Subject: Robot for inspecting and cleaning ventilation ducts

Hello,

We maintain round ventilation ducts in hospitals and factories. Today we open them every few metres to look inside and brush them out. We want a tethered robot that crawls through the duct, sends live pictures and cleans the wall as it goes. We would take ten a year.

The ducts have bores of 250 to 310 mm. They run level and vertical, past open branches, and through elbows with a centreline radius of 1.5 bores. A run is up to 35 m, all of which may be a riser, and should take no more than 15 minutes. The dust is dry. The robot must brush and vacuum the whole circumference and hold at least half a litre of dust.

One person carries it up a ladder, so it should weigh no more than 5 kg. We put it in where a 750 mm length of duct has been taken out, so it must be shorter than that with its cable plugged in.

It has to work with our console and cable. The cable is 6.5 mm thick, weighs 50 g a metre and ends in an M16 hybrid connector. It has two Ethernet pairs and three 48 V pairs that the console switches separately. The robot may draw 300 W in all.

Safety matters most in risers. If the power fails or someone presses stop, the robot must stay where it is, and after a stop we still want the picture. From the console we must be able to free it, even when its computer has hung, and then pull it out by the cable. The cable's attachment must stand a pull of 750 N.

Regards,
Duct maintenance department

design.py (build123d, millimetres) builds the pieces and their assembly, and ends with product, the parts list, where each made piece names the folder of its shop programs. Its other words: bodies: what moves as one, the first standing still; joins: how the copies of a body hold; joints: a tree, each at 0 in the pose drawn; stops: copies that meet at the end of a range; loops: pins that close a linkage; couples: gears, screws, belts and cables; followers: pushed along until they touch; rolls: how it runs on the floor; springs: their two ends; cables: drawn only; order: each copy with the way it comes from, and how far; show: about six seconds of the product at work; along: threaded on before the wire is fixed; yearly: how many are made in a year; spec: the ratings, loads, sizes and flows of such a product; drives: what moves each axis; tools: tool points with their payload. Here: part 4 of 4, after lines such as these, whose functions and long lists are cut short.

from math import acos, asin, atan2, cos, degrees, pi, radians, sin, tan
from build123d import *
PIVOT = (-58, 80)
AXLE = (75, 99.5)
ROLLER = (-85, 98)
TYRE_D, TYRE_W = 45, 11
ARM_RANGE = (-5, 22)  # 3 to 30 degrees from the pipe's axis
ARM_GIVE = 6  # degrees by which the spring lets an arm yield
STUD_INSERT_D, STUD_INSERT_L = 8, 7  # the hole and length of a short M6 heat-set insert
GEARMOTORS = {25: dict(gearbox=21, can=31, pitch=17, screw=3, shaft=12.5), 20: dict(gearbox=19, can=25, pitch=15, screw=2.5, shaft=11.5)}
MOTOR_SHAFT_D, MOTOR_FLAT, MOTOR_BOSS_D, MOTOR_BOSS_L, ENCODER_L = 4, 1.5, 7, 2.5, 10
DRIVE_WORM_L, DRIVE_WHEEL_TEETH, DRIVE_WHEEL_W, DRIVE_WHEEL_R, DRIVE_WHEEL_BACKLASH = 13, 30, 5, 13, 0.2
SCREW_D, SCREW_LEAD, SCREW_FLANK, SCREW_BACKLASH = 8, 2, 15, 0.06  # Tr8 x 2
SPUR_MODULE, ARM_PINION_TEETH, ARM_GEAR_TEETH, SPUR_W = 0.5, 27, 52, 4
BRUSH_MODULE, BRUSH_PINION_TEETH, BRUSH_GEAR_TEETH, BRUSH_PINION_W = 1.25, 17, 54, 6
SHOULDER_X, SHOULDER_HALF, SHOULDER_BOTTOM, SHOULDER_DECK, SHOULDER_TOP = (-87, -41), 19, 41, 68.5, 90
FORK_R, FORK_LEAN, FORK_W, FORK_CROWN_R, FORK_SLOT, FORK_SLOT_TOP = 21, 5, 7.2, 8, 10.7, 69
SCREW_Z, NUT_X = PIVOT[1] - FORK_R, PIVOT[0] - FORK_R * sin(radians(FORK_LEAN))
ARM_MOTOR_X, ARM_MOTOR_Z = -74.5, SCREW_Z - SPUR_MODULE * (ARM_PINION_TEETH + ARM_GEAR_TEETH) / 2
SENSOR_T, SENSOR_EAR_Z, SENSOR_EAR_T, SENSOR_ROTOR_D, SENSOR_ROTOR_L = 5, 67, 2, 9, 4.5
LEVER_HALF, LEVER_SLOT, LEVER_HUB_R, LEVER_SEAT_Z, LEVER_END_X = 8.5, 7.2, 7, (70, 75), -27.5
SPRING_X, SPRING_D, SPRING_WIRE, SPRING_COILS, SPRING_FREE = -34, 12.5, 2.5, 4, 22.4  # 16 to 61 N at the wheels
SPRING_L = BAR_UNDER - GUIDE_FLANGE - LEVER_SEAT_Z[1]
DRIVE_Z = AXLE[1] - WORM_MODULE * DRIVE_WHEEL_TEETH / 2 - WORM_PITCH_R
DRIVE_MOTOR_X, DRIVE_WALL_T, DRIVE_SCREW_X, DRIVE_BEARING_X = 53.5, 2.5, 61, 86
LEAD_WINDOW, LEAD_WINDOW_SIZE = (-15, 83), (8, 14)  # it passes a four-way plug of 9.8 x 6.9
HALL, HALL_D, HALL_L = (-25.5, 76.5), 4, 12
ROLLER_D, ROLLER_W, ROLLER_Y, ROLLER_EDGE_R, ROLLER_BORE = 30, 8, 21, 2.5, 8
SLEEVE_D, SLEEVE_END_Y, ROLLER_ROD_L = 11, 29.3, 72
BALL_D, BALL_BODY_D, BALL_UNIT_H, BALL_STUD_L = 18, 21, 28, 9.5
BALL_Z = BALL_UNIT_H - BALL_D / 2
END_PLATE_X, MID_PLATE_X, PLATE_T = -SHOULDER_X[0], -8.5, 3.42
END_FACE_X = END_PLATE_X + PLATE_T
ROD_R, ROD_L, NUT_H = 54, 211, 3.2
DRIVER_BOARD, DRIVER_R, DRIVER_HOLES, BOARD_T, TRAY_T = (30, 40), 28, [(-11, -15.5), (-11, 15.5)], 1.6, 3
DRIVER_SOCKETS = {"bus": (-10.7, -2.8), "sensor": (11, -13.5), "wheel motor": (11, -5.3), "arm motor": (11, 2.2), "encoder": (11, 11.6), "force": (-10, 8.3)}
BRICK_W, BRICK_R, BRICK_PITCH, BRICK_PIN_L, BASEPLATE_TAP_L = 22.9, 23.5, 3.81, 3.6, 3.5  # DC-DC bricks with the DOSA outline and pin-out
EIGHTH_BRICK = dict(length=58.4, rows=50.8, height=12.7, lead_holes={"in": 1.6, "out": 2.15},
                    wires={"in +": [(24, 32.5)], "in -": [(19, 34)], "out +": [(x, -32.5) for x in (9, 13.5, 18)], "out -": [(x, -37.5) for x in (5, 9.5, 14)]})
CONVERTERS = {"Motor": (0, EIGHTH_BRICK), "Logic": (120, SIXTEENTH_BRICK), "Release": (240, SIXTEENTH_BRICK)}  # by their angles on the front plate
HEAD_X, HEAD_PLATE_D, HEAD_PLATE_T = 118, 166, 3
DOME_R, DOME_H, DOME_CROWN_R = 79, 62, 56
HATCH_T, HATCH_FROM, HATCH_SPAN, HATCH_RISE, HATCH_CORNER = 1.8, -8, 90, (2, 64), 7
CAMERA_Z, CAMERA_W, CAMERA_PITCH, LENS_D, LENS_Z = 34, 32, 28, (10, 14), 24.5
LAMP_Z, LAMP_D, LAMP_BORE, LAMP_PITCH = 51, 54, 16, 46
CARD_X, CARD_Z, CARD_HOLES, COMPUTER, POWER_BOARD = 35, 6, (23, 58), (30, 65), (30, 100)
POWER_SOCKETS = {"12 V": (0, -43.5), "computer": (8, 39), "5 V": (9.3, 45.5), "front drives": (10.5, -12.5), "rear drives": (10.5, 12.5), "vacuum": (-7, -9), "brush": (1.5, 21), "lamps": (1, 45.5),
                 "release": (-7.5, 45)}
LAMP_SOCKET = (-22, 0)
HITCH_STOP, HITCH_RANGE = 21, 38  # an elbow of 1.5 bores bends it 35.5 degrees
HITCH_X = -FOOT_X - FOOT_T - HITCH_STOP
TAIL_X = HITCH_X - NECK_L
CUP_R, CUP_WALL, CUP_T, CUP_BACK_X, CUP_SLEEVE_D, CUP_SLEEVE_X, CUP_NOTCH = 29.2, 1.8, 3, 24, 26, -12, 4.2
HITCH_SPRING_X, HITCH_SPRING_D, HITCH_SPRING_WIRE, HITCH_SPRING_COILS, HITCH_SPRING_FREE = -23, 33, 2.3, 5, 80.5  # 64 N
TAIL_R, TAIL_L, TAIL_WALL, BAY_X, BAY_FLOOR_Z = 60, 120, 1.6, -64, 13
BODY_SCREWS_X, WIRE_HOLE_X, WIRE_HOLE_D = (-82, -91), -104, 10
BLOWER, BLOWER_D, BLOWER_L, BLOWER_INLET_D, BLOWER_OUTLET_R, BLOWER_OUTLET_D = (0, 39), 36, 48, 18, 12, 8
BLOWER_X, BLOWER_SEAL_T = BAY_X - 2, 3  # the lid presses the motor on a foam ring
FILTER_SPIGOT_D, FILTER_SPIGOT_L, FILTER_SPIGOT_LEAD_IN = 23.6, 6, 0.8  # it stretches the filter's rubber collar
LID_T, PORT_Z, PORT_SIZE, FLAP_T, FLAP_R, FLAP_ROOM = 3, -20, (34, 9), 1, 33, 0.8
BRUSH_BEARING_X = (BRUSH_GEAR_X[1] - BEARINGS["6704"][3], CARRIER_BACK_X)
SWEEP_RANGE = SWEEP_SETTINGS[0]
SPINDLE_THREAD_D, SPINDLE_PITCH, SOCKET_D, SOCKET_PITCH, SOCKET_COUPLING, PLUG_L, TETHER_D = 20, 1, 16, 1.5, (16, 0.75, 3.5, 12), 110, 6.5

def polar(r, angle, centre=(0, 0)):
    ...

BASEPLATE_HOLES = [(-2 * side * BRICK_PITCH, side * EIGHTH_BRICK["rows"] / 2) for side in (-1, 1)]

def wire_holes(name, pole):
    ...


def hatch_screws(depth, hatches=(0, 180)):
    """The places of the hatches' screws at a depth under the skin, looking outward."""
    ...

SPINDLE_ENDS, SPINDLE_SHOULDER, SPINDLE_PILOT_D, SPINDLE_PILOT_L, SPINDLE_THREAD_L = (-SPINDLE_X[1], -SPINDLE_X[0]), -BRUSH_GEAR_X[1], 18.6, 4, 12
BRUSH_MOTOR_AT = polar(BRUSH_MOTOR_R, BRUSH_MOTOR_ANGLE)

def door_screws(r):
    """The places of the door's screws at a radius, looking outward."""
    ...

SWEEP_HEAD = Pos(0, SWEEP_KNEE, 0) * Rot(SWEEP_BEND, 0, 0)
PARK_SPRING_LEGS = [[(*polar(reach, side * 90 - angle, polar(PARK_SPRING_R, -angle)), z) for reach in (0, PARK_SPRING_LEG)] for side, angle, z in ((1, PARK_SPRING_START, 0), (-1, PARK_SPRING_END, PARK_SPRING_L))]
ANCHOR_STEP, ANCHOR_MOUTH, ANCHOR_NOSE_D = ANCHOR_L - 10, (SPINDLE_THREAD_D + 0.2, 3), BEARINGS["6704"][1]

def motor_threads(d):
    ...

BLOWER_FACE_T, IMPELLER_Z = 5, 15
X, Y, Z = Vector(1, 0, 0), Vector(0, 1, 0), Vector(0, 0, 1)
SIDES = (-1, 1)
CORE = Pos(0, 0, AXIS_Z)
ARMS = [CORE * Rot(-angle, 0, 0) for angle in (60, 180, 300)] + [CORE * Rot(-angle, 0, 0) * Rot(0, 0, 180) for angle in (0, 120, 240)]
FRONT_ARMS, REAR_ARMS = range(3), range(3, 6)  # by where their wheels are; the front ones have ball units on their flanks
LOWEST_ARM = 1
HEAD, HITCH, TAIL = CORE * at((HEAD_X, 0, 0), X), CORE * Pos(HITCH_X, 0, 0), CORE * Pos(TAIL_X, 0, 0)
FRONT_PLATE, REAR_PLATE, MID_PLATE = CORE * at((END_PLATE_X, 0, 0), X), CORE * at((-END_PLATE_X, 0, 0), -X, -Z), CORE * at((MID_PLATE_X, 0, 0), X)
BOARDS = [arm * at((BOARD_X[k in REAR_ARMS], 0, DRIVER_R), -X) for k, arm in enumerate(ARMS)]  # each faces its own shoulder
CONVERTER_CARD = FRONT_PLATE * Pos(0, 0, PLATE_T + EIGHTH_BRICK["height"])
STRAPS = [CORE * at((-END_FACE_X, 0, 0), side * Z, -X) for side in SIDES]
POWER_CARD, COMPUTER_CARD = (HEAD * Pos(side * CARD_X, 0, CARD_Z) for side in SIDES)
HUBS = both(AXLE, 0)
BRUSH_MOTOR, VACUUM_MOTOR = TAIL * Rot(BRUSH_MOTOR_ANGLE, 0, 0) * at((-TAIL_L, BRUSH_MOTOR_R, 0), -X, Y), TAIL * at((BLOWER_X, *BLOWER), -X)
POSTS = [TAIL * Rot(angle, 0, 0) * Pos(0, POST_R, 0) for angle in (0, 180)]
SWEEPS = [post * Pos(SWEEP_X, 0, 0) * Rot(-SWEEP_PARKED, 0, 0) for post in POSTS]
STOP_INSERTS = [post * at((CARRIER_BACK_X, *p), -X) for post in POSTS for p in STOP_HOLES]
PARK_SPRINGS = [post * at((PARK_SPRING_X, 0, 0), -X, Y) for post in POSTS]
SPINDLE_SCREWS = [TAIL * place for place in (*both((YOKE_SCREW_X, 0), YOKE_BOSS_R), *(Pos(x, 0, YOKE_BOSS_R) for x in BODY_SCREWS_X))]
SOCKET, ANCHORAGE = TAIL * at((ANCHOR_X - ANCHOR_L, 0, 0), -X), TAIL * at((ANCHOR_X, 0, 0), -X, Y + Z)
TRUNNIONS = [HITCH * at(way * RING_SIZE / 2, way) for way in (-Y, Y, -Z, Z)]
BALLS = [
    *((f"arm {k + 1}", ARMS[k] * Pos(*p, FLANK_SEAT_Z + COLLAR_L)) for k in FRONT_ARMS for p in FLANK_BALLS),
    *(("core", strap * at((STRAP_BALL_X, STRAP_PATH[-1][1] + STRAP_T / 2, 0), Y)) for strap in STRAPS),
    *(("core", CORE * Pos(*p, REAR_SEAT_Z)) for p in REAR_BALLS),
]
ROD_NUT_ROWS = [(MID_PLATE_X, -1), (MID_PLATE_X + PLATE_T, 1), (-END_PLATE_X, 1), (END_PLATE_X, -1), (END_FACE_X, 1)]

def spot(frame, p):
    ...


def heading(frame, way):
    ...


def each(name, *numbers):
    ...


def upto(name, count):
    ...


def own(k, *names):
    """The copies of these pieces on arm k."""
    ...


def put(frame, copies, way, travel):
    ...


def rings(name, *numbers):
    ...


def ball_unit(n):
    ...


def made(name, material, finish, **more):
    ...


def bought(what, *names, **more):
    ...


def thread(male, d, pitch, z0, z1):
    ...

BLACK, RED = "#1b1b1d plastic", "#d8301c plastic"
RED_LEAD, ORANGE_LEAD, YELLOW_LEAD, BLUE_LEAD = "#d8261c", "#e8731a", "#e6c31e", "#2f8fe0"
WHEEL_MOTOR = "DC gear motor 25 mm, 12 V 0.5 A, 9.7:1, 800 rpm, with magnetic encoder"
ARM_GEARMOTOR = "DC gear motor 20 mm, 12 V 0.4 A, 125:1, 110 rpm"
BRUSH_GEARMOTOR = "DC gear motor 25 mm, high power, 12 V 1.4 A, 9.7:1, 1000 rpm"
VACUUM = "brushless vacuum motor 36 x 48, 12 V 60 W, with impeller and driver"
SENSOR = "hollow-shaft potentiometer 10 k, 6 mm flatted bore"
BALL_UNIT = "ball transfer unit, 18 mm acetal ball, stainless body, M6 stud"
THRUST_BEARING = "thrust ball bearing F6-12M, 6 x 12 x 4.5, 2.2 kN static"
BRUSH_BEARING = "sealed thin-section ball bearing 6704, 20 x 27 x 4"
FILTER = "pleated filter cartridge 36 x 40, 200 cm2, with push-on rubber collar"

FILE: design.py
PIECES = [
    *(made(name, "PA12", BLACK) for name in ("Shoulder housing", "Root", "Tip housing", "Tip cap", "Dome", "Head chassis", "Rear carrier", "Hitch yoke", "Hitch cup", "Tail body", "Tail lid", "Dust door",
                                             "Brush carrier", "Brush arm", "Tail spider")),
    *(made(name, "PETG", "#2a2a2d plastic") for name in ("Beam", "Ball beam")), made("Head mount", "PETG", RED), made("Hatch", "PA12", RED),
    *(made(name, "aluminium 6061-T6", "aluminium") for name in ("Middle plate", "Bar", "Hub", "Hub disc", "Roller sleeve", "Spring guide", "Arm gear", "Brush pinion", "Handle", "Hitch ring",
                                                              "Bearing spacer", "Ball collar")),
    made("Spindle", "aluminium 6061-T6", "aluminium", threads=[thread(True, SPINDLE_THREAD_D, SPINDLE_PITCH, SPINDLE_ENDS[1] - SPINDLE_THREAD_L, SPINDLE_ENDS[1] - SPINDLE_PILOT_L)]),
    made("Tether anchor", "aluminium 6061-T6", "aluminium", threads=[thread(False, SPINDLE_THREAD_D, SPINDLE_PITCH, ANCHOR_MOUTH[1], SPINDLE_THREAD_L)]),
    *(made(name, "aluminium 7075-T6", "aluminium") for name in ("End plate", "Lever", "Bearing keeper")),
    *(made(name, "stainless steel 303", "stainless steel") for name in ("Arm screw", "Pivot pin", "Axle")),
    *(made(name, "stainless steel 420", "stainless steel") for name in ("Drive worm", "Ball strap")), *(made(name, "stainless steel 304", "stainless steel") for name in ("Cap keeper", "Brush weight")),
    made("Arm nut", "phosphor bronze", "bronze"), made("Arm pinion", "brass C360", "brass"),
    made("Roller", "acetal (POM)", RED), *(made(name, "acetal (POM)", "#e9e6dc plastic") for name in ("Head plate", "Board tray")),
    *(made(name, "spring steel", "blackened steel") for name in ("Arm spring", "Hitch spring")), made("Park spring", "stainless spring steel 301", "stainless steel", flexible=True),
    *(made(name, "rubber NR", "black rubber") for name in ("Tyre", "Dust flap")),
    made("Window", "acrylic", "clear"), *(made(name, "foam", "black foam") for name in ("Lens baffle", "Blower seal")), made("Felt ring", "felt", "grey felt"),
    *(made(name, "FR4", "green plastic") for name in ("Driver board", "Power board", "Converter board", "Lamp board")),
    bought(WHEEL_MOTOR, "Wheel motor", finish="steel", grams=92, threads=motor_threads(25)), bought(WHEEL_MOTOR, "Wheel motor shaft", finish="steel", grams=1.7),
    bought(ARM_GEARMOTOR, "Arm motor", finish="steel", grams=44, threads=motor_threads(20)), bought(ARM_GEARMOTOR, "Arm motor shaft", finish="steel", grams=1.6),
    bought(BRUSH_GEARMOTOR, "Brush motor", finish="steel", grams=85, threads=motor_threads(25)), bought(BRUSH_GEARMOTOR, "Brush motor shaft", finish="steel", grams=1.7),
    bought(VACUUM, "Vacuum motor", finish="stainless steel", grams=75), bought(VACUUM, "Impeller", finish="aluminium", grams=12),
    bought("throated worm wheel, module 0.8, 30 teeth, right hand, bore 6 H7, with pin hole", "Drive worm wheel", finish="bronze", material="phosphor bronze", grams=21),
    bought(THRUST_BEARING, "Thrust bearing", finish="steel", grams=1.4), bought(THRUST_BEARING, "Thrust bearing race", finish="steel", grams=0.8),
    bought(BRUSH_BEARING, "Brush bearing inner", finish="steel", grams=2.3), bought(BRUSH_BEARING, "Brush bearing outer", finish="steel", grams=3.6),
    bought(SENSOR, "Angle sensor", finish=BLACK, grams=2), bought(SENSOR, "Angle sensor rotor", finish=BLACK, grams=0.3),
    bought("linear Hall sensor, potted 4 x 12, 3.3 V", "Force sensor", finish=BLACK, grams=0.4),
    bought(BALL_UNIT, "Ball housing", finish="stainless steel", material="stainless steel 303", grams=30, threads=[thread(True, 6, 1, 0, -BALL_STUD_L)]),
    bought(BALL_UNIT, "Ball", finish="#efece4 plastic", material="acetal (POM)", grams=4.3),
    bought("eighth-brick DC-DC converter with baseplate, 36-75 V to 12 V 25 A, 300 W, negative on/off logic", "Motor converter", finish=BLACK, grams=45,
           threads=[{"male": False, "d": 3, "pitch": 0.5, "from": [*p, -EIGHTH_BRICK["height"]], "to": [*p, BASEPLATE_TAP_L - EIGHTH_BRICK["height"]]} for p in BASEPLATE_HOLES]),
    bought("sixteenth-brick DC-DC converter, 36-75 V to 5 V 4 A, 20 W, negative on/off logic", "Logic converter", finish=BLACK, grams=14),
    bought("sixteenth-brick DC-DC converter, 36-75 V to 12 V 5 A, 60 W, negative on/off logic", "Release converter", finish=BLACK, grams=14),
    bought("nylon spacer 6 x 3.2 x 12.7", "Board spacer", finish="#e9e6dc plastic", material="PA6", grams=0.3),
    bought("single-board computer 65 x 30 with 100BASE-TX Ethernet and inertial sensor, 5 V 4 W", "Computer", finish="green plastic", grams=26),
    bought("board camera 1080p with wide M12 lens, USB 5 V 1 W", "Camera", finish=BLACK, grams=12),
    bought("hybrid panel connector M16, 2 pins of 10 A, 4 of 3 A and 4 for Ethernet, IP67", "Tether socket", finish="steel", grams=14,
           threads=[thread(True, SOCKET_D, SOCKET_PITCH, 0, -7), thread(True, *SOCKET_COUPLING)]),
    bought("hybrid cable connector M16, 6 + 4 ways, with long bend guard", "Tether plug", finish=BLACK, grams=30, threads=[thread(False, *SOCKET_COUPLING[:2], SOCKET_COUPLING[2] + 1, SOCKET_COUPLING[3])]),
    bought("block brush 28 x 8, nylon bristles 0.5 x 36", "Brush", finish="#2a2a2d plastic", material="PA6", grams=5),
    bought("soft silicone hose 14 x 17, 30 long", "Nozzle", finish="black rubber", material="silicone", grams=2.5),
    bought("rubber sleeve 6 x 12 x 8, 60 Shore A", "Stop buffer", finish="black rubber", material="rubber NBR", grams=0.8),
    bought("shim rings DIN 988 4 x 8, a pack of 0.1 to 0.9", "Screw shim", finish="steel", material="steel DC01", grams=0.15),
    bought(FILTER, "Filter", finish="#e9e6dc plastic", material="PP", grams=6), bought(FILTER, "Filter collar", finish="black rubber", material="rubber NBR", grams=2),
    bought("self-adhesive foam strip 5 x 2", "Door seal", finish="black foam", material="foam", grams=0.3),
    bought("knurled thumb screw DIN 653 M3 x 10", "Door screw", finish="stainless steel", material="stainless steel 303", grams=2.7, threads=[thread(True, 3, 0.5, 0, -10)]),
    bought("flanged polymer bush 6 x 8 x 5", "Pivot bush", finish="#d9c56a plastic", material="acetal (POM)", grams=0.3),
    bought("flanged polymer bush 4 x 5.5 x 4", "Keeper bush", finish="#d9c56a plastic", material="acetal (POM)", grams=0.1),
    bought("polymer bush 6 x 7 x 3", "Screw bush", finish="#d9c56a plastic", material="acetal (POM)", grams=0.1),
    bought("ribbed plug for 36 x 1 tube", "Handle plug", finish=BLACK, material="LDPE", grams=3, flexible=True),
    bought("nylon snap bush 20 x 16", "Cable bush", finish=BLACK, material="PA6", grams=0.7),
    bought("long nylon snap bush 20 x 16, for a wall of 12", "Hitch bush", finish=BLACK, material="PA6", grams=1.3),
    bought("steel spacer 6 x 4.2 x 9", "Trunnion", "Stop sleeve", finish="stainless steel", material="stainless steel 303", grams=1),
    bought("hardened washer 3.2 x 9 x 1", "Spring washer", finish="zinc steel", material="steel C45", grams=0.4),
    *(bought(f"BEARING {size}", f"{name} inner", f"{name} outer") for name, size in (("Drive worm bearing", 684), ("Axle bearing", 686))),
    bought("INSERT M3x6", "Shoulder insert", "Keeper insert", "Cap insert", "Mount insert", "Dome insert", "Door insert", "Lid insert"), bought("INSERT M4x8", "Stop insert"),
    bought("short heat-set insert M6 x 7, for a hole of 8", "Ear insert", "Stud insert", finish="brass", material="brass C360", grams=1.4, threads=[thread(False, 6, 1, 0, -STUD_INSERT_L)]),
    # Screws, studs and plain nuts on metal threads go in with a medium thread locker that is safe on plastics.
    *(bought(f"ISO4762 {size}", *names, finish="zinc steel") for size, *names in (
        ("M3x6", "Beam screw", "Converter screw"), ("M3x8", "Board screw", "Keeper screw", "Plate screw", "Spindle screw", "Lid screw", "Spider screw"), ("M3x10", "Shoulder screw", "Cap screw"),
        ("M3x20", "Spacer screw"), ("M3x30", "Dome screw"), ("M3x35", "Spring bolt"))),
    bought("ISO7380 M4x16", "Hitch screw", "Stop screw", finish="zinc steel"),
    *(bought(f"ISO7045 {size}", *names) for size, *names in (
        ("M2x5", "Journal screw"), ("M2x6", "Hub screw"), ("M2.5x6", "Arm motor screw"), ("M3x5", "Pin screw"), ("M3x6", "Wheel motor screw", "Brush motor screw"), ("M3x30", "Root screw"), ("M3x35", "Tip screw"))),
    bought("ISO4026 M2.5x3", "Pinion set screw"), bought("ISO4026 M2.5x4", "Lever set screw", "Anchor set screw"), bought("ISO4026 M3x4", "Gear set screw", "Worm set screw", "Brush set screw"), bought("ISO4026 M3x10", "Hub set screw"),
    bought("TAPPING 2.2x6.5", "Cap keeper screw", "Sensor screw", "Card screw", "Camera screw", "Lamp screw"), bought("TAPPING 2.9x9.5", "Chassis screw"), bought("TAPPING 2.9x19", "Brush screw"),
    bought("TAPPING 2.2x6.5", "Hatch screw", finish="blackened steel"), bought("TAPPING 2.2x4.5", "Flank screw", finish="blackened steel"), bought("TAPPING 2.2x9.5", "Saddle screw"),
    bought("TAPPING 2.2x4.5", "Cheek screw"),
    bought("ISO10511 M3", "Bar nut"), bought("ISO4032 M4", "Rod nut", "Rear plate nut"), bought("ISO10511 M4", "Mount nut", "Carrier nut", "Strap nut"),
    bought("ISO4032 M6", "Strap ball nut"), bought("DIN1587 M6", "Dome nut"), bought("ISO7089 M2", "Journal washer"), bought("ISO7089 M3", "Pin washer"), bought("ISO7089 M4", "Screw washer"),
    bought("DIN6799 5", "Axle clip"), bought("DIN6799 12", "Post clip"), bought("MAGNET 3x2", "Lever magnet"),
    bought(f"ROD M4x{ROD_L}", "Tie rod"), bought(f"ROD M6x{ROLLER_ROD_L}", "Roller rod"), bought("ISO2338 2x10", "Axle pin", "Cap dowel"),
]

bodies, joins, joints, stops, loops, couples, springs, drives, cables, order = {"core": []}, [], [], [], [], [], [], [], [], []


def hinge(name, on, body, copies, frame, origin, axis, **more):
    bodies[body] = copies
    joints.append({"name": name, "type": "hinge", "on": on, "moves": body, "at": spot(frame, origin), "axis": heading(frame, axis), **more})


def slide(name, on, body, copies, frame, origin, axis, **more):
    hinge(name, on, body, copies, frame, origin, axis, type="slide", **more)


def pressed(copies, seats_in):
    # The inserts are melted in, and the bearings' inner rings are a push fit between shoulders, with retaining compound
    joins.extend([copy, seats_in, "press"] for copy in copies)


def lead(d, colour, *through):
    cables.append({"d": d, "finish": f"{colour} rubber", "through": [[body, spot(frame, p), heading(frame, Vector(*way).normalized())] for body, frame, p, way in through]})


def ribbon(d, colours, apart, *through):
    """Single cores, side by side."""
    for i, colour in enumerate(colours):
        shift = Pos(Vector(apart) * d * (i - (len(colours) - 1) / 2))
        lead(d, colour, *((body, shift * frame, p, way) for body, frame, p, way in through))


def arm_mechanism(k):
    """A lead screw swings the lever, the lever's spring lifts the arm, and a worm turns the wheels."""
    frame, n, first = ARMS[k], k + 1, lambda *names: [own(k, name)[0] for name in names]
    pivot, forward = (PIVOT[0], 0, PIVOT[1]), -1 if k in FRONT_ARMS else 1
    flank_balls = each("Ball housing", 2 * k + 1, 2 * k + 2) if k in FRONT_ARMS else []
    hinge(f"arm {n}", "core", f"lever {n}", own(k, "Lever", "Lever magnet", "Lever set screw", "Pivot pin", "Angle sensor rotor", "Pin washer", "Pin screw"), frame, pivot, -Y, range=list(ARM_RANGE),
          **({"lifted": True} if k == LOWEST_ARM else {}))
    slide(f"arm {n} nut", "core", f"arm nut {n}", own(k, "Arm nut"), frame, (NUT_X, 0, SCREW_Z), X, range=[round(PIVOT[0] + FORK_R * sin(radians(angle - FORK_LEAN)) - NUT_X, 2) for angle in ARM_RANGE])
    hinge(f"arm {n} screw", "core", f"arm screw {n}", own(k, "Arm screw", "Arm gear", "Gear set screw", "Thrust bearing race", "Screw shim", "Screw washer"), frame, (PIVOT[0], 0, SCREW_Z), X)
    hinge(f"arm {n} motor", "core", f"arm pinion {n}", own(k, "Arm motor shaft", "Arm pinion", "Pinion set screw"), frame, (ARM_MOTOR_X, 0, ARM_MOTOR_Z), X)
    hinge(f"arm {n} spring", f"lever {n}", f"arm {n}", flank_balls + own(k, "Bar", "Root", "Beam", "Ball beam", "Tip housing", "Tip cap", "Root screw", "Beam screw", "Tip screw", "Bar nut", "Saddle screw", "Cap insert", "Cap screw",
          "Wheel motor", "Wheel motor screw", "Drive worm bearing outer", "Axle bearing outer", "Roller rod", "Roller sleeve", "Dome nut", "Arm spring", "Spring guide", "Spring washer", "Spring bolt",
          "Ear insert", "Ball collar", "Cap keeper", "Cap keeper screw", "Cap dowel", "Flank screw", "Force sensor"), frame, pivot, -Y, range=[-ARM_GIVE, 0])
    hinge(f"wheel {n}", f"arm {n}", f"wheels {n}", own(k, "Axle", "Drive worm wheel", "Axle pin", "Axle bearing inner", "Axle clip", "Hub", "Hub set screw", "Tyre", "Hub disc", "Hub screw"), frame, (AXLE[0], 0, AXLE[1]), forward * Y)
    hinge(f"wheel {n} motor", f"arm {n}", f"drive worm {n}", own(k, "Wheel motor shaft", "Drive worm", "Worm set screw", "Drive worm bearing inner", "Journal washer", "Journal screw"), frame, (AXLE[0], 0, DRIVE_Z), X)
    for side, roller in zip(SIDES, own(k, "Roller")):
        hinge(roller.lower(), f"arm {n}", roller.lower(), [roller], frame, (ROLLER[0], side * (ROLLER_Y + ROLLER_W / 2), ROLLER[1]), Y)
    fork = (NUT_X, 0, PIVOT[1] - FORK_R * cos(radians(FORK_LEAN)))
    loops.append({"between": [f"arm nut {n}", f"lever {n}"], "type": "slot", "at": spot(frame, fork), "axis": heading(frame, Y), "along": heading(frame, Z)})
    couples.extend([
        {"follows": f"arm {n} screw", "drive": f"arm {n} nut", "ratio": -360 / SCREW_LEAD, "between": first("Arm screw", "Arm nut")},
        {"follows": f"arm {n} motor", "drive": f"arm {n} screw", "ratio": -ARM_GEAR_TEETH / ARM_PINION_TEETH, "between": first("Arm pinion", "Arm gear")},
        {"follows": f"wheel {n} motor", "drive": f"wheel {n}", "ratio": forward * DRIVE_WHEEL_TEETH, "between": first("Drive worm", "Drive worm wheel")}])
    stops.extend([{"joint": f"arm {n} spring", "at": 0, "between": first("Spring washer", "Lever")}, {"joint": f"arm {n} spring", "at": -ARM_GIVE, "between": first("Spring guide", "Lever")}])
    springs.append({"copy": f"Arm spring-{n}", "from": [f"lever {n}", spot(frame, (SPRING_X, 0, LEVER_SEAT_Z[1]))], "to": [f"arm {n}", spot(frame, (SPRING_X, 0, LEVER_SEAT_Z[1] + SPRING_L))]})
    # Arm: 0.19 N m x 1.93 on a lead of 2 at 21 mm, 36% through gears and screw. Wheel: 0.042 N m x 30 at 40%. Screw and worm lock themselves.
    drives.extend([{"joint": f"arm {n}", "by": first("Arm motor", "Arm motor shaft"), "rated": 8.5, "peak": 12.5, "speed": 4.2},
                   {"joint": f"wheel {n}", "by": first("Wheel motor", "Wheel motor shaft"), "rated": 0.5, "peak": 1.2, "speed": 126}])
    for seat, names in (("Shoulder housing", ("Shoulder insert", "Keeper insert", "Pivot bush", "Screw bush")), ("Bearing keeper", ("Keeper bush",)),
                        ("Tip housing", ("Cap insert", "Cap dowel", "Axle bearing outer")), ("Tip cap", ("Drive worm bearing outer",)), ("Axle", ("Axle bearing inner", "Axle pin")), ("Ball beam", ("Ear insert",))):
        pressed(own(k, *names), f"{seat}-{n}")
    joins.extend([tyre, hub, "press"] for tyre, hub in zip(own(k, "Tyre"), own(k, "Hub")))  # stretched on, and squeezed by the disc, which is what drives it
    joins.extend([[*first("Lever magnet", "Lever"), "glue"], [*own(k, "Force sensor", "Beam", "Ball beam"), "glue"]])
    joins.extend([clip, f"Axle-{n}", "snap"] for clip in own(k, "Axle clip"))

def arm_order(k):
    frame, n, pair = ARMS[k], k + 1, (2 * k + 1, 2 * k + 2)
    fit = lambda way, travel, *names: put(frame, own(k, *names), way, travel)
    flanks = lambda travel, name: [put(frame, own(k, name)[half * len(own(k, name)) // 2:][:len(own(k, name)) // 2], side * Y, travel) for half, side in enumerate(SIDES)]
    balls = [fit(Z, 35, "Ear insert"), fit(Z, 35, "Ball collar"), *(put(frame, ball_unit(i), Z, 35) for i in pair)] if k in FRONT_ARMS else []
    return [
        {"group": f"cap {n}", "steps": [{"put": own(k, "Tip cap")}, put(frame, rings("Drive worm bearing", n), -X, 8), fit(-X, 5, "Cap keeper"), fit(-X, 10, "Cap keeper screw")]},
        {"group": f"lever {n}", "steps": [{"put": own(k, "Lever")}, fit(X, 5, "Lever magnet")]},
        {"group": f"beam {n}", "steps": [{"put": own(k, "Beam", "Ball beam")}, fit(X, 72, "Force sensor")]},
        {"group": f"screw {n}", "steps": [{"put": own(k, "Arm screw")}, {**fit(X, 30, "Arm nut"), "lead": SCREW_LEAD, "at": spot(frame, (NUT_X, 0, SCREW_Z))}, fit(-X, 20, "Thrust bearing", "Thrust bearing race")]},
        {"group": f"keeper {n}", "steps": [{"put": own(k, "Bearing keeper")}, fit(-X, 6, "Keeper bush")]},
        {"group": f"arm {n}", "steps": [
            {"put": own(k, "Tip housing")}, fit(X, 10, "Cap insert"), fit(X, 10, "Cap dowel"), *flanks(10, "Flank screw"), fit(-X, 35, "Wheel motor", "Wheel motor shaft"), fit(X, 42, "Wheel motor screw"), fit(X, 35, "Drive worm"),
            {"put": own(k, "Drive worm wheel"), "path": [heading(frame, 2 * Z), heading(frame, 30 * X)]},
            # The axle is pressed into the far bearing, which lies on the anvil; the near one follows under a sleeve that bears on both its rings, with the axle's end on the anvil.
            put(frame, rings("Axle bearing", pair[0]), -Y, 10), fit(Y, 60, "Axle"), put(frame, rings("Axle bearing", pair[1]), Y, 30), fit(X, 25, "Axle pin"), fit(Z, 25, "Axle clip"),
            put(frame, [f"@cap {n}"], X, 10), fit(X, 14, "Cap screw"), fit(X, 6, "Journal washer"), fit(X, 10, "Journal screw"), fit(-Y, 18, "Worm set screw"),
            fit(-X, 75, "Bar"), fit(-Y, 42, "Tip screw"), put(frame, [f"@beam {n}"], -X, 122), *flanks(14, "Beam screw"), *flanks(10, "Saddle screw"),
            fit(-X, 32, "Root"), fit(-Y, 35, "Root screw"), fit(Y, 12, "Bar nut"), *balls,
            *flanks(22, "Hub"), *(put(frame * hub, [screw], Y, 16) for hub, screw in zip(HUBS, own(k, "Hub set screw"))), *flanks(16, "Tyre"), *flanks(5, "Hub disc"), *flanks(8, "Hub screw"),
            fit(Y, 55, "Roller rod"), *flanks(25, "Roller sleeve"), *flanks(18, "Roller"), *flanks(10, "Dome nut"),
            fit(-Z, 35, "Spring guide"), fit(-Z, 35, "Arm spring"), put(frame, [f"@lever {n}"], -Z, 35), fit(-Z, 10, "Spring washer"), fit(-Z, 42, "Spring bolt")]},
        {"group": f"limb {n}", "steps": [
            {"put": own(k, "Shoulder housing")}, fit(-X, 10, "Shoulder insert"), fit(X, 10, "Keeper insert"), fit(Y, 10, "Cheek screw"),
            *({"put": [bush], "path": [heading(frame, -6 * side * Y), heading(frame, 20 * Z)]} for bush, side in zip(own(k, "Pivot bush"), SIDES)),
            fit(-X, 15, "Screw bush"), put(frame, [f"@screw {n}"], X, 50), fit(X, 8, "Screw shim"), fit(X, 8, "Screw washer"), put(frame, [f"@keeper {n}"], X, 8), fit(X, 12, "Keeper screw"),
            fit(X, 50, "Arm motor", "Arm motor shaft"), fit(-X, 18, "Arm motor screw"), fit(-X, 14, "Arm gear"), fit(Z, 16, "Gear set screw"), fit(-X, 14, "Arm pinion"), fit(-Z, 14, "Pinion set screw"),
            put(frame, [f"@arm {n}"], Z, 35), fit(Y, 50, "Pivot pin"), fit(-X, 35, "Lever set screw"),
            fit(-Y, 10, "Angle sensor", "Angle sensor rotor"), fit(-Y, 10, "Sensor screw"), fit(-Y, 5, "Pin washer"), fit(-Y, 8, "Pin screw")]}]


def arm_leads(k):
    frame, arm = ARMS[k], f"arm {k + 1}"
    socket = lambda name: [("core", BOARDS[k], (*DRIVER_SOCKETS[name], BOARD_T + height), -Z) for height in (7, 0)]
    motor, (window_x, window_z) = GEARMOTORS[25], LEAD_WINDOW
    tail_x = DRIVE_MOTOR_X - motor["gearbox"] - motor["can"] - ENCODER_L
    splice = lambda side: [("core", frame, (-33, side * 22, z), -Z) for z in (64, 52)]
    lead(1.6, "black", (arm, frame, (HALL[0] + HALL_L, 0, HALL[1]), (1, 0.6, 0.6)), (arm, frame, (window_x + 0.5, 9, window_z - 3.5), Y), (arm, frame, (window_x + 0.5, 15, window_z - 3.5), Y),
         (arm, frame, (-23, 23, 75), (-1, 0, -0.8)), ("core", frame, (-30, 22, 60), -Z), ("core", frame, (-30, 19, 38), (0, -0.4, -1)), *socket("force"))
    for side, d, colours, name in ((-1, 1.3, (RED_LEAD, RED_LEAD), "wheel motor"), (1, 2.2, (YELLOW_LEAD,), "encoder")):
        ribbon(d, colours, heading(frame, Y), (arm, frame, (tail_x, side * 3, window_z), -X), (arm, frame, (window_x + 0.5, side * 9, window_z), side * Y), (arm, frame, (window_x + 0.5, side * 15, window_z), side * Y),
               (arm, frame, (-25, side * 24, 79), (-1, 0, -0.6)), *splice(side), ("core", frame, (-29, side * 16, 42), (0.6, -side, -0.6)), *socket(name))
    lead(3.4, BLUE_LEAD, *splice(-1))  # the sleeve over the wheel motor's splice
    ribbon(1.1, (ORANGE_LEAD, YELLOW_LEAD, ORANGE_LEAD), heading(frame, Vector(1, 0, 0.5).normalized()),
           ("core", frame, (PIVOT[0] + 7.5, -SHOULDER_HALF - SENSOR_T / 2, PIVOT[1] + 6), X), ("core", frame, (-42, -25, 77), (0, -0.35, -1)), ("core", frame, (-46, -33, 48), -Z),
           ("core", frame, (-36, -24, 35), (1, 0.9, 0)), *socket("sensor"))
    ribbon(1.4, (RED_LEAD, "black"), heading(frame, Y), ("core", frame, (ARM_MOTOR_X + GEARMOTORS[20]["gearbox"] + GEARMOTORS[20]["can"], 0, ARM_MOTOR_Z + 3), X), *socket("arm motor"))


for k in range(len(ARMS)):
    arm_mechanism(k)
    arm_leads(k)
    order += arm_order(k)

# The sprung cup holds the cleaner on the pipe's axis in any bore and across a branch; in an elbow the wall bends the hitch by the spider, behind the brushes.
# At 280 rpm the weighted brush arms fly out to the wall, and press on it with 1 N; each sucks at 20 m/s through its nozzle. At rest their springs fold them, and so they stay when the robot backs.
CUP_ON_RIM = ["Hitch cup-1", "Rear carrier-1"]
hinge("hitch pitch", "core", "hitch", ["Hitch ring-1", "Hitch bush-1", *upto("Trunnion", 4), *upto("Hitch screw", 4)], HITCH, (0, 0, 0), Y, range=[-HITCH_RANGE, HITCH_RANGE], holds_by=CUP_ON_RIM,
      lifted=True)
hinge("hitch yaw", "hitch", "cleaner", [
    *(f"{name}-1" for name in ("Hitch yoke", "Hitch spring", "Spindle", "Tail body", "Blower seal", "Vacuum motor", "Filter", "Filter collar", "Door seal", "Dust door", "Dust flap", "Tail lid", "Felt ring", "Brush motor",
                               "Bearing spacer", "Tether anchor", "Anchor set screw", "Tail spider", "Tether socket", "Tether plug")),
    *(copy for name, count in (("Spider screw", 3), ("Spindle screw", 4), ("Door insert", 2), ("Door screw", 2), ("Lid insert", 6), ("Lid screw", 6), ("Brush motor screw", 2), ("Brush bearing inner", 2)) for copy in upto(name, count))],
    HITCH, (0, 0, 0), Z, range=[-HITCH_RANGE, HITCH_RANGE], holds_by=CUP_ON_RIM)
slide("hitch cup", "cleaner", "cup", ["Hitch cup-1"], TAIL, (CUP_BACK_X, 0, 0), -X, range=[0, CUP_BACK_X])
springs.append({"copy": "Hitch spring-1", "from": ["cleaner", spot(TAIL, (HITCH_SPRING_X, 0, 0))], "to": ["cup", spot(TAIL, (CUP_BACK_X, 0, 0))]})
hinge("brush", "cleaner", "brush", ["Brush carrier-1", *upto("Stop insert", len(STOP_INSERTS)),
      *(copy for name in ("Brush bearing outer", "Post clip", "Park spring", "Stop sleeve", "Stop buffer", "Stop screw") for copy in upto(name, 2))], TAIL, (sum(BRUSH_BEARING_X) / 2, 0, 0), X)
for n, (sweep, spring) in enumerate(zip(SWEEPS, PARK_SPRINGS), 1):
    name = f"brush arm {n}"
    hinge(name, "brush", name, [f"Brush arm-{n}", f"Nozzle-{n}", f"Brush-{n}", f"Brush weight-{n}", *each("Brush screw", 2 * n - 1, 2 * n)], sweep, (0, 0, 0), X, range=[0, SWEEP_RANGE])
    stops += [{"joint": name, "at": end, "between": [f"Brush arm-{n}", stop]} for end, stop in ((0, "Brush carrier-1"), (SWEEP_RANGE, f"Stop buffer-{n}"))]
    joins += [[f"Nozzle-{n}", f"Brush arm-{n}", "press"], [f"Stop buffer-{n}", f"Stop sleeve-{n}", "press"]]  # both are stretched on
    springs.append({"copy": f"Park spring-{n}", "from": ["brush", spot(spring, PARK_SPRING_LEGS[0][1])], "to": [name, spot(spring, PARK_SPRING_LEGS[1][1])]})
hinge("brush motor", "cleaner", "brush pinion", ["Brush motor shaft-1", "Brush pinion-1", "Brush set screw-1"], BRUSH_MOTOR, (0, 0, LID_T), -Z)
hinge("vacuum", "cleaner", "impeller", ["Impeller-1"], VACUUM_MOTOR, (0, 0, IMPELLER_Z), Z)
for n, (body, place) in enumerate(BALLS, 1):
    bodies[f"ball {n}"] = [f"Ball-{n}"]
    joints.append({"name": f"ball {n}", "type": "ball", "on": body, "moves": f"ball {n}", "at": spot(place, (0, 0, BALL_Z)), "axis": heading(place, Z), "slack": True})
couples.append({"follows": "brush motor", "drive": "brush", "ratio": -BRUSH_GEAR_TEETH / BRUSH_PINION_TEETH, "between": ["Brush pinion-1", "Brush carrier-1"]})
stops += [{"joint": joint, "at": side * HITCH_RANGE, "between": ["Hitch yoke-1", "Rear carrier-1"]} for joint in ("hitch pitch", "hitch yaw") for side in SIDES]
# Brush: 0.09 N m x 3.18 at 93%.
drives += [{"joint": "brush", "by": ["Brush motor-1", "Brush motor shaft-1"], "rated": 0.26, "peak": 0.6, "speed": 1680},
           {"joint": "vacuum", "by": ["Vacuum motor-1", "Impeller-1"], "rated": 0.008, "peak": 0.016, "speed": 360000}]
for seat, copies in (*((f"Head mount-{n}", [f"Mount insert-{n}"]) for n in (1, 2, 3)), ("Dome-1", upto("Dome insert", 3)), ("Rear carrier-1", upto("Stud insert", 2)), ("Handle-1", ["Handle plug-1"]),
                     ("Tail body-1", [*upto("Door insert", 2), *upto("Lid insert", 6), "Filter collar-1"]),
                     ("Spindle-1", upto("Brush bearing inner", 2)), ("Brush carrier-1", [*upto("Brush bearing outer", 2), *upto("Stop insert", len(STOP_INSERTS))])):
    pressed(copies, seat)
joins += [[f"{name}-1", f"{seat}-1", "glue"] for name, seat in (("Window", "Dome"), ("Lens baffle", "Camera"), ("Handle", "Rear carrier"), ("Door seal", "Tail body"), ("Blower seal", "Tail body"), ("Felt ring", "Tail lid"))]
joins += [[clip, "Brush carrier-1", "snap"] for clip in upto("Post clip", 2)]
joins += [[f"{name} converter-1", "Converter board-1", "solder"] for name in CONVERTERS]
joins += [[bush, plate, "snap"] for bush, plate in zip([*upto("Cable bush", 3), "Hitch bush-1"], ("Middle plate-1", "End plate-1", "End plate-2", "Hitch ring-1"))]


def studs(*numbers):
    return [put(BALLS[n - 1][1], copies, Z, 14) for n in numbers for copies in ([f"Stud insert-{n - 8}"], ball_unit(n))]


def rod_nuts(row):
    x = ROD_NUT_ROWS[row][0]
    end = 1 if x > MID_PLATE_X else -1
    return put(CORE, each("Rod nut", *range(6 * row + 1, 6 * row + 7)), end * X, round(ROD_L / 2 - end * x + NUT_H + 1))


order += [
    {"group": "dome", "steps": [
        {"put": ["Dome-1"]}, put(HEAD, upto("Dome insert", 3), -Z, 10), put(HEAD, ["Window-1"], Z, 5),
        *(put(HEAD * Rot(0, 0, turned + HATCH_FROM + HATCH_SPAN / 2), [f"Hatch-{n}"], (2, 0, 1), 12) for n, turned in ((1, 0), (2, 180))),
        *(put(HEAD * place, [f"Hatch screw-{n}"], Z, 10) for n, place in enumerate(hatch_screws(0), 1))]},
    {"group": "head", "steps": [
        {"put": ["Head plate-1"]}, put(HEAD, ["Head chassis-1"], Z, 10), put(HEAD, upto("Chassis screw", 2), -Z, 12), put(HEAD, ["Computer-1", "Power board-1"], Z, 55), put(HEAD, upto("Card screw", 8), Z, 55),
        put(HEAD, ["Camera-1"], Z, 25), put(HEAD, upto("Camera screw", 4), Z, 35), put(HEAD, ["Lamp board-1"], Z, 12), put(HEAD, upto("Lamp screw", 2), Z, 15), put(HEAD, ["Lens baffle-1"], Z, 5)]},
    *({"group": f"brush arm {n}", "steps": [{"put": [f"Brush arm-{n}"]}, put(sweep * SWEEP_HEAD, [f"Nozzle-{n}"], Y, 12),
                                             *(put(sweep * SWEEP_HEAD, copies, -Z, 22) for copies in ([f"Brush-{n}"], [f"Brush weight-{n}"], each("Brush screw", 2 * n - 1, 2 * n)))]}
      for n, sweep in enumerate(SWEEPS, 1)),
    {"group": "brush", "steps": [
        {"put": ["Brush carrier-1"]}, put(TAIL, upto("Stop insert", len(STOP_INSERTS)), -X, 12),
        put(TAIL, rings("Brush bearing", 1), X, 10), put(TAIL, ["Bearing spacer-1"], -X, 22), put(TAIL, rings("Brush bearing", 2), -X, 10), put(TAIL, upto("Park spring", 2), -X, 42),
        *(put(TAIL, upto(name, 2), -X, 20) for name in ("Stop sleeve", "Stop buffer", "Stop screw")),
        *(step for n, post in enumerate(POSTS, 1) for step in (put(post, [f"@brush arm {n}"], -X, 38), put(post, [f"Post clip-{n}"], Y, 22)))]},
    {"group": "lid", "steps": [
        {"put": ["Tail lid-1"]}, put(TAIL, ["Brush motor-1", "Brush motor shaft-1"], X, 20), put(TAIL, upto("Brush motor screw", 2), -X, 20), put(TAIL, ["Brush pinion-1"], -X, 20),
        put(BRUSH_MOTOR, ["Brush set screw-1"], X, 25), put(TAIL, ["Felt ring-1"], -X, 15)]},
    {"group": "drum", "steps": [
        {"put": ["Tail body-1"]}, put(TAIL, upto("Lid insert", 6), -X, 10),
        *(put(TAIL * place, [f"Door insert-{n}"], Z, 10) for n, place in enumerate(door_screws(0), 1)), put(TAIL, ["Door seal-1"], Z, 15), put(TAIL, ["Blower seal-1"], -X, 60)]},
    {"group": "cleaner", "steps": [
        {"put": ["Hitch yoke-1"]}, put(TAIL, ["Spindle-1"], X, 245), *(put(SPINDLE_SCREWS[n - 1], [f"Spindle screw-{n}"], Z, 12) for n in (1, 2)),
        put(TAIL, ["Hitch ring-1"], X, 20), put(TAIL, ["Hitch bush-1"], X, 18), *(put(TRUNNIONS[n - 1], [f"{name}-{n}"], Z, 18) for n in (3, 4) for name in ("Trunnion", "Hitch screw")),
        put(TAIL, ["Hitch cup-1"], -X, 230), put(TAIL, ["Hitch spring-1"], -X, 190), put(TAIL, ["@drum"], -X, 170), put(TAIL, each("Spindle screw", 3, 4), Z, 55),
        put(TAIL, ["Vacuum motor-1", "Impeller-1"], -X, 58), put(TAIL, ["Dust flap-1"], -X, 50), put(TAIL, ["@lid"], -X, 100), put(TAIL, upto("Lid screw", 6), -X, 20),
        put(TAIL, ["@brush"], -X, 45), put(TAIL, ["Tether anchor-1"], -X, 40), put(ANCHORAGE, ["Anchor set screw-1"], X, 12), put(TAIL, ["Tether socket-1"], -X, 20),
        put(TAIL, ["Tail spider-1"], -X, 20), put(TAIL, upto("Spider screw", 3), -X, 22),
        {"put": ["Filter-1", "Filter collar-1"], "path": [heading(TAIL, (FILTER_SPIGOT_L + 0.5) * X), heading(TAIL, 50 * Z)]}, put(TAIL, ["Dust door-1"], Z, 25),
        *(put(TAIL * place, [f"Door screw-{n}"], Z, 14) for n, place in enumerate(door_screws(0), 1))]},
    *({"group": f"mount {n}", "steps": [{"put": [f"Head mount-{n}"]}, put(HEAD, [f"Mount insert-{n}"], Z, 10)]} for n in (1, 2, 3)),
    {"group": "carrier", "steps": [{"put": ["Rear carrier-1"]}, put(CORE, ["Handle-1"], Y, 90), put(CORE, ["Handle plug-1"], Y, 14), *studs(9, 10)]},
    {"group": "rear plate", "steps": [{"put": ["End plate-1"]}, put(REAR_PLATE, ["Cable bush-2"], -Z, 8)]},
    {"group": "converters", "steps": [{"put": ["Converter board-1"]}, *(put(CONVERTER_CARD, [f"{name} converter-1"], -Z, 8) for name in CONVERTERS)]},
    {"group": "front plate", "steps": [
        {"put": ["End plate-2"]}, put(FRONT_PLATE, ["Cable bush-3"], -Z, 8), put(FRONT_PLATE, upto("Board spacer", 2), Z, 8), put(FRONT_PLATE, ["@converters"], Z, 20),
        put(FRONT_PLATE, upto("Converter screw", 2), -Z, 10), put(FRONT_PLATE, upto("Spacer screw", 2), Z, 25)]},
    {"put": ["Middle plate-1"]}, put(MID_PLATE, ["Cable bush-1"], -Z, 8),
    *(put(board, copies, Z, 12) for n, board in enumerate(BOARDS, 1) for copies in ([f"Board tray-{n}"], [f"Driver board-{n}"], each("Board screw", 2 * n - 1, 2 * n))),
    put(CORE, upto("Tie rod", 6), X, 120), *(rod_nuts(row) for row in range(4)),
    put(CORE, ["@rear plate"], -X, 20), put(CORE, upto("Rear plate nut", 4), -X, 20), put(CORE, ["@front plate"], X, 20), rod_nuts(4),
    *(step for k, frame in enumerate(ARMS) for step in (put(frame, [f"@limb {k + 1}"], Z, 70), put(frame, own(k, "Shoulder screw"), -X, 14))),
    *(put(CORE, [f"@mount {n}"], X, 20) for n in (1, 2, 3)), put(CORE, upto("Mount nut", 6), X, 25),
    put(CORE, ["@head"], X, 15), put(CORE, upto("Plate screw", 3), X, 12),  # the boards are plugged in now, and the dome goes over them
    put(CORE, ["@dome"], X, 65), put(CORE, upto("Dome screw", 3), -X, 32),
    put(CORE, ["@carrier"], -X, 20), *({"put": [f"Carrier nut-{n}"], "path": [heading(CORE, -6.2 * X), heading(CORE, -8 * Z), heading(CORE, -45 * X)]} for n in range(1, 5)),
    put(CORE, ["@cleaner"], -X, 30), *(put(TRUNNIONS[n - 1], [f"{name}-{n}"], Z, 18) for n in (1, 2) for name in ("Trunnion", "Hitch screw")),
    *(step for n, strap in enumerate(STRAPS, 1) for step in (
        {"put": [f"Ball strap-{n}"], "path": [heading(strap, 16 * X), heading(strap, 50 * Y)]}, {"put": [f"Strap nut-{n}"], "path": [heading(strap, 14 * X), heading(strap, 20 * Z)]},
        put(strap, ball_unit(6 + n), Y, 20), {"put": [f"Strap ball nut-{n}"], "path": [heading(strap, -9 * Y), heading(strap, 20 * Z)]})),
    put(TAIL, ["Tether plug-1"], -X, 45),
]

# Supply. The tether brings three 48 V pairs and two Ethernet pairs from the console, which holds their fuses (8 A, 1 A and 2 A), the stop button and the release key.
# It plugs in at the tail; the socket's lead runs through the spindle to a ten-way plug in the core, the leads of vacuum motor and brush motor to a four-way one.
# The robot stores no energy. Its three converters hang under the converter board, whose soldered leads end in keyed plugs.
#   48 V motor pair, opened by the latching stop button -> motor converter -> 12 V 25 A (11.8 A rated, 23.7 A with every motor at its peak) -> three pairs of 10 A contacts on the power board:
#     two 6.3 A fuses -> front and rear trunk, 5.4 A at the peak, which carry bus, 5 V and release too -> three driver boards each, one an arm:
#       H-bridge limited to 1.2 A -> wheel motor (red leads); diode -> H-bridge limited to 0.59 A -> arm motor (red and black leads)
#     12 A fuse -> switch -> vacuum motor, 5 A, 10 A at the peak (red and black leads)
#     H-bridge limited to 3 A -> brush motor, 1.4 A (blue and black leads); the board's controller reads that current, stops a jammed brush in 0.3 s, and reports it
#   48 V 0.5 A logic pair, which stays on after a stop -> logic converter -> 5 V 4 A -> power board, 2 A fuse -> computer, its USB camera, the lamps (0.3 A), and by the trunks (0.2 A)
#     each board's 3.3 V regulator -> controller, encoder (yellow four-core lead), angle sensor (orange and yellow leads) and force sensor (black three-core lead).
#     So every controller on the bus is awake whenever the computer is, also after a stop.
#   48 V 1.2 A release pair, closed only by the spring-return key and, in series with it, the stop button's second contact -> release converter -> 12 V 5 A -> power board, 5 A fuse -> trunks
#     -> a second diode on each driver board -> the arm's bridge and the regulator alone: 6 x 0.59 A and the controllers, 3.7 A. The wheels, the brush and the vacuum get none of it.
#   Two Ethernet pairs -> computer. There are no brakes: screws and worms hold.
# A stop, a silent bus or a lost supply halts every motor, and the arms keep their grip; nothing starts again until it is told to. A driver board folds its arm unasked by the computer only while
# it reads over 9 V on the release wire; then the robot is pulled out on its rollers and balls. With all three pairs dead it is hauled out on its locked tyres, with 350 N.
# The angle sensor reads the lever, the force sensor how far the arm has sunk on its spring: together they give the wheels' radius and their force on the wall.
LANE_R, PLUG_X, PLUG_D, POWER_PAIR = 5.2, (-80, -56), 12, (RED_LEAD, "black")
MID_X, OVER_BOARD = MID_PLATE_X + PLATE_T / 2, BOARD_T + 6


def lane(angle, *stations, r=LANE_R):
    """A cable's place in the bundle that runs along the axis."""
    return [("cleaner" if x < HITCH_X else "core", CORE, (x, *polar(r, angle)), X) for x in stations]


def to_plug(angle, r):
    return lane(angle, TAIL_X + WIRE_HOLE_X + 12, HITCH_X - HITCH_STOP, HITCH_X + HITCH_STOP, PLUG_X[0], r=r)


def from_plug(angle):
    return lane(angle, PLUG_X[1], r=4) + lane(angle, MID_X - 10, END_FACE_X + 2)


def to_card(card, socket, angle):
    """Out of the bundle, over in a bow, and down into a socket."""
    end = (HEAD.inverse() * card * Pos(*socket, BOARD_T)).position
    start = (HEAD.inverse() * CORE * Pos(HEAD_X + 13, *polar(LANE_R, angle))).position
    top = Vector((start.X + end.X) / 2, (start.Y + end.Y) / 2, 26)
    return [("core", HEAD, start, Z), ("core", HEAD, top, (end.X - start.X, end.Y - start.Y, 0)), ("core", HEAD, (end.X, end.Y, 14), -Z), ("core", HEAD, end, -Z)]


def to_hole(hole, angle):
    """Out of the bundle, over the converter board, and down into one of its holes."""
    start = (CONVERTER_CARD.inverse() * CORE * Pos(0, *polar(LANE_R, angle))).position
    way = Vector(hole[0] - start.X, hole[1] - start.Y).normalized()
    return [("core", CONVERTER_CARD, p, heading) for p, heading in (((start.X, start.Y, 0), Z), (Vector(start.X, start.Y, OVER_BOARD) + 7 * way, way), (Vector(*hole, OVER_BOARD) - 6 * way, way), ((*hole, BOARD_T), -Z))]


lead(TETHER_D, YELLOW_LEAD, *(("cleaner", SOCKET, (0, 0, z), Z) for z in (PLUG_L - 5, PLUG_L + 40)))
lead(TETHER_D, YELLOW_LEAD, ("cleaner", SOCKET, (0, 0, -2), -Z), *to_plug(0, 0))
ribbon(1.7, POWER_PAIR, Y, ("cleaner", TAIL, (BLOWER_X - BLOWER_L + 2, 0, BLOWER[1] - BLOWER_D / 2), (1, 0, -1)), ("cleaner", TAIL, (WIRE_HOLE_X - 1, 0, BAY_FLOOR_Z - 1), (0.5, 0, -1)), *to_plug(90, 5))
ribbon(1.2, (BLUE_LEAD, "black"), X, ("cleaner", TAIL, (-71, *polar(12.2, 200, BRUSH_MOTOR_AT)), (-1, -1, -0.4)), ("cleaner", TAIL, (-90, 14, BAY_FLOOR_Z + 4), (-1, -0.3, 0)),
       ("cleaner", TAIL, (WIRE_HOLE_X + 1, 2.5, BAY_FLOOR_Z - 1), (0, -0.2, -1)), *to_plug(30, 5))
lead(PLUG_D, "#e9e6dc", *lane(0, *PLUG_X, r=0))
for name, angle, d, colour in (("Motor", 135, 1.7, RED_LEAD), ("Logic", 270, 1.2, ORANGE_LEAD), ("Release", 90, 1.2, YELLOW_LEAD)):
    for pole, shade, side in (("in +", colour, -1), ("in -", "black", 1)):
        core = angle + side * degrees(d / 2 / LANE_R)
        lead(d, shade, *from_plug(core), *to_hole(wire_holes(name, pole)[0], core))
lead(3, BLUE_LEAD, *from_plug(45), *to_card(COMPUTER_CARD, (-6, -14), 45)[:-2], ("core", COMPUTER_CARD, (-6, -14, 15), -Z))
for angle, d, colour, name in ((315, 1.7, RED_LEAD, "vacuum"), (180, 1.2, BLUE_LEAD, "brush")):
    ribbon(d, (colour, "black"), Y, *from_plug(angle), *to_card(POWER_CARD, POWER_SOCKETS[name], angle))
for arms, way, angle, name in ((REAR_ARMS, 1, 0, "front drives"), (FRONT_ARMS, -1, 225, "rear drives")):
    splice = Vector(MID_X + way * 42, *polar(12, angle))
    for k in arms:
        start = (CORE.inverse() * BOARDS[k] * Pos(*DRIVER_SOCKETS["bus"], BOARD_T)).position
        swing = (angle - degrees(atan2(start.Z, start.Y)) + 180) % 360 - 180
        lead(3.2, "black", ("core", CORE, start, way * X), ("core", CORE, start + 7 * way * X, way * X),
             ("core", CORE, (MID_X + way * 27, *polar(13, angle - swing / 2)), (way, *polar(swing / 75, angle - swing / 2 + 90))), ("core", CORE, splice, way * X))
    lead(4, "black", ("core", CORE, splice, X), *lane(angle, splice.X + 28, END_FACE_X + 2), *to_card(POWER_CARD, POWER_SOCKETS[name], angle))
x, y = POWER_SOCKETS["12 V"]
for colour, pole, side in zip(POWER_PAIR, ("out +", "out -"), SIDES):  # through a vent of the head plate
    for i, hole in enumerate(wire_holes("Motor", pole)):
        vent, pin = (2.6 * i + 1.5, -39.5 - 2.5 * side), x + 6 * side + 4 * (1 - i)
        lead(2.4, colour, ("core", CONVERTER_CARD, (*hole, BOARD_T), Z), ("core", HEAD, (*vent, 0), Z), ("core", HEAD, (*vent, 10), Z),
             ("core", POWER_CARD, ((CARD_X + vent[0] + pin) / 2, y - 2 * side, 20 + 2.6 * i - 2 * side), -X), ("core", POWER_CARD, (pin, y, 10), -Z), ("core", POWER_CARD, (pin, y, BOARD_T), -Z))
for name, plug, angle in (("Logic", "5 V", 270), ("Release", "release", 90)):
    for colour, pole, side in zip(POWER_PAIR, ("out +", "out -"), SIDES):
        core, (x, y) = angle + 9 * side, POWER_SOCKETS[plug]
        back = [(body, frame, p, -Vector(*way)) for body, frame, p, way in reversed(to_hole(wire_holes(name, pole)[0], core)[1:])]
        lead(1.6, colour, *back, *lane(core, HEAD_X), *to_card(POWER_CARD, (x + 1.5 * side, y), core))
x, y = POWER_SOCKETS["computer"]
lead(2.4, "grey", ("core", POWER_CARD, (x, y, BOARD_T), Z), ("core", POWER_CARD, (x, y, 16), Z), ("core", HEAD, (0, 36, 38), X), ("core", COMPUTER_CARD, (11.5, 20, 10), -Z))
lead(1.6, "black", ("core", HEAD, (CAMERA_W / 2 + 0.5, -3, CAMERA_Z + BOARD_T / 2), X), ("core", COMPUTER_CARD, (0, 4, 8), -Z))
x, y = POWER_SOCKETS["lamps"]
ribbon(1.2, POWER_PAIR, Z, ("core", HEAD, (*LAMP_SOCKET, LAMP_Z), -Z), ("core", HEAD, (*LAMP_SOCKET, LAMP_Z - 12), -Z), ("core", POWER_CARD, (x, y, 10), -Z), ("core", POWER_CARD, (x, y, BOARD_T), -Z))

NUMBERS, WHEEL_TURNS = range(1, len(ARMS) + 1), 1
product = {
    "name": "Six-arm pipe inspection and cleaning robot",
    "yearly": 10,
    "pieces": {name: entry for group in PIECES for name, entry in group.items()},
    "bodies": bodies,
    "joins": joins,
    "joints": joints,
    "stops": stops,
    "loops": loops,
    "followers": [{"joint": "hitch cup", "between": CUP_ON_RIM, "toward": -1}],
    "couples": couples,
    "springs": springs,
    "drives": drives,
    "tools": [{"on": "Camera-1", "at": spot(HEAD, (0, 0, DOME_H)), "payload_kg": 0}],
    "rolls": {"along": [1, 0, 0], "wheels": [[f"wheel {LOWEST_ARM + 1}", *own(LOWEST_ARM, "Tyre")]]},
    "cables": cables,
    "order": order,
    "show": [
        {"move": {f"arm {n}": ARM_RANGE[0] for n in NUMBERS}, "seconds": 1},
        {"move": {f"arm {n}": ARM_RANGE[1] for n in NUMBERS}, "seconds": 1.5},
        {"move": {f"arm {n}": 0 for n in NUMBERS}, "light": True, "seconds": 1},
        {"move": {"brush arm 1": 20, "brush arm 2": 20, "brush": 360, "vacuum": 720}, "seconds": 0.7},
        {"move": {"roll": round(pi * TYRE_D * WHEEL_TURNS, 1), **{f"wheel {n}": 360 * WHEEL_TURNS for n in NUMBERS if n != LOWEST_ARM + 1}, "brush": 1440, "vacuum": 2880}, "seconds": 2, "steady": True},
        {"move": {"hitch yaw": 35.5}, "seconds": 0.8},
    ],
    "spec": {"grams": 5000, "volts": 48, "watts": 300,
             "loads": [{"on": "Tether anchor-1", "newtons": 750, "way": [-1, 0, 0]}]},
}
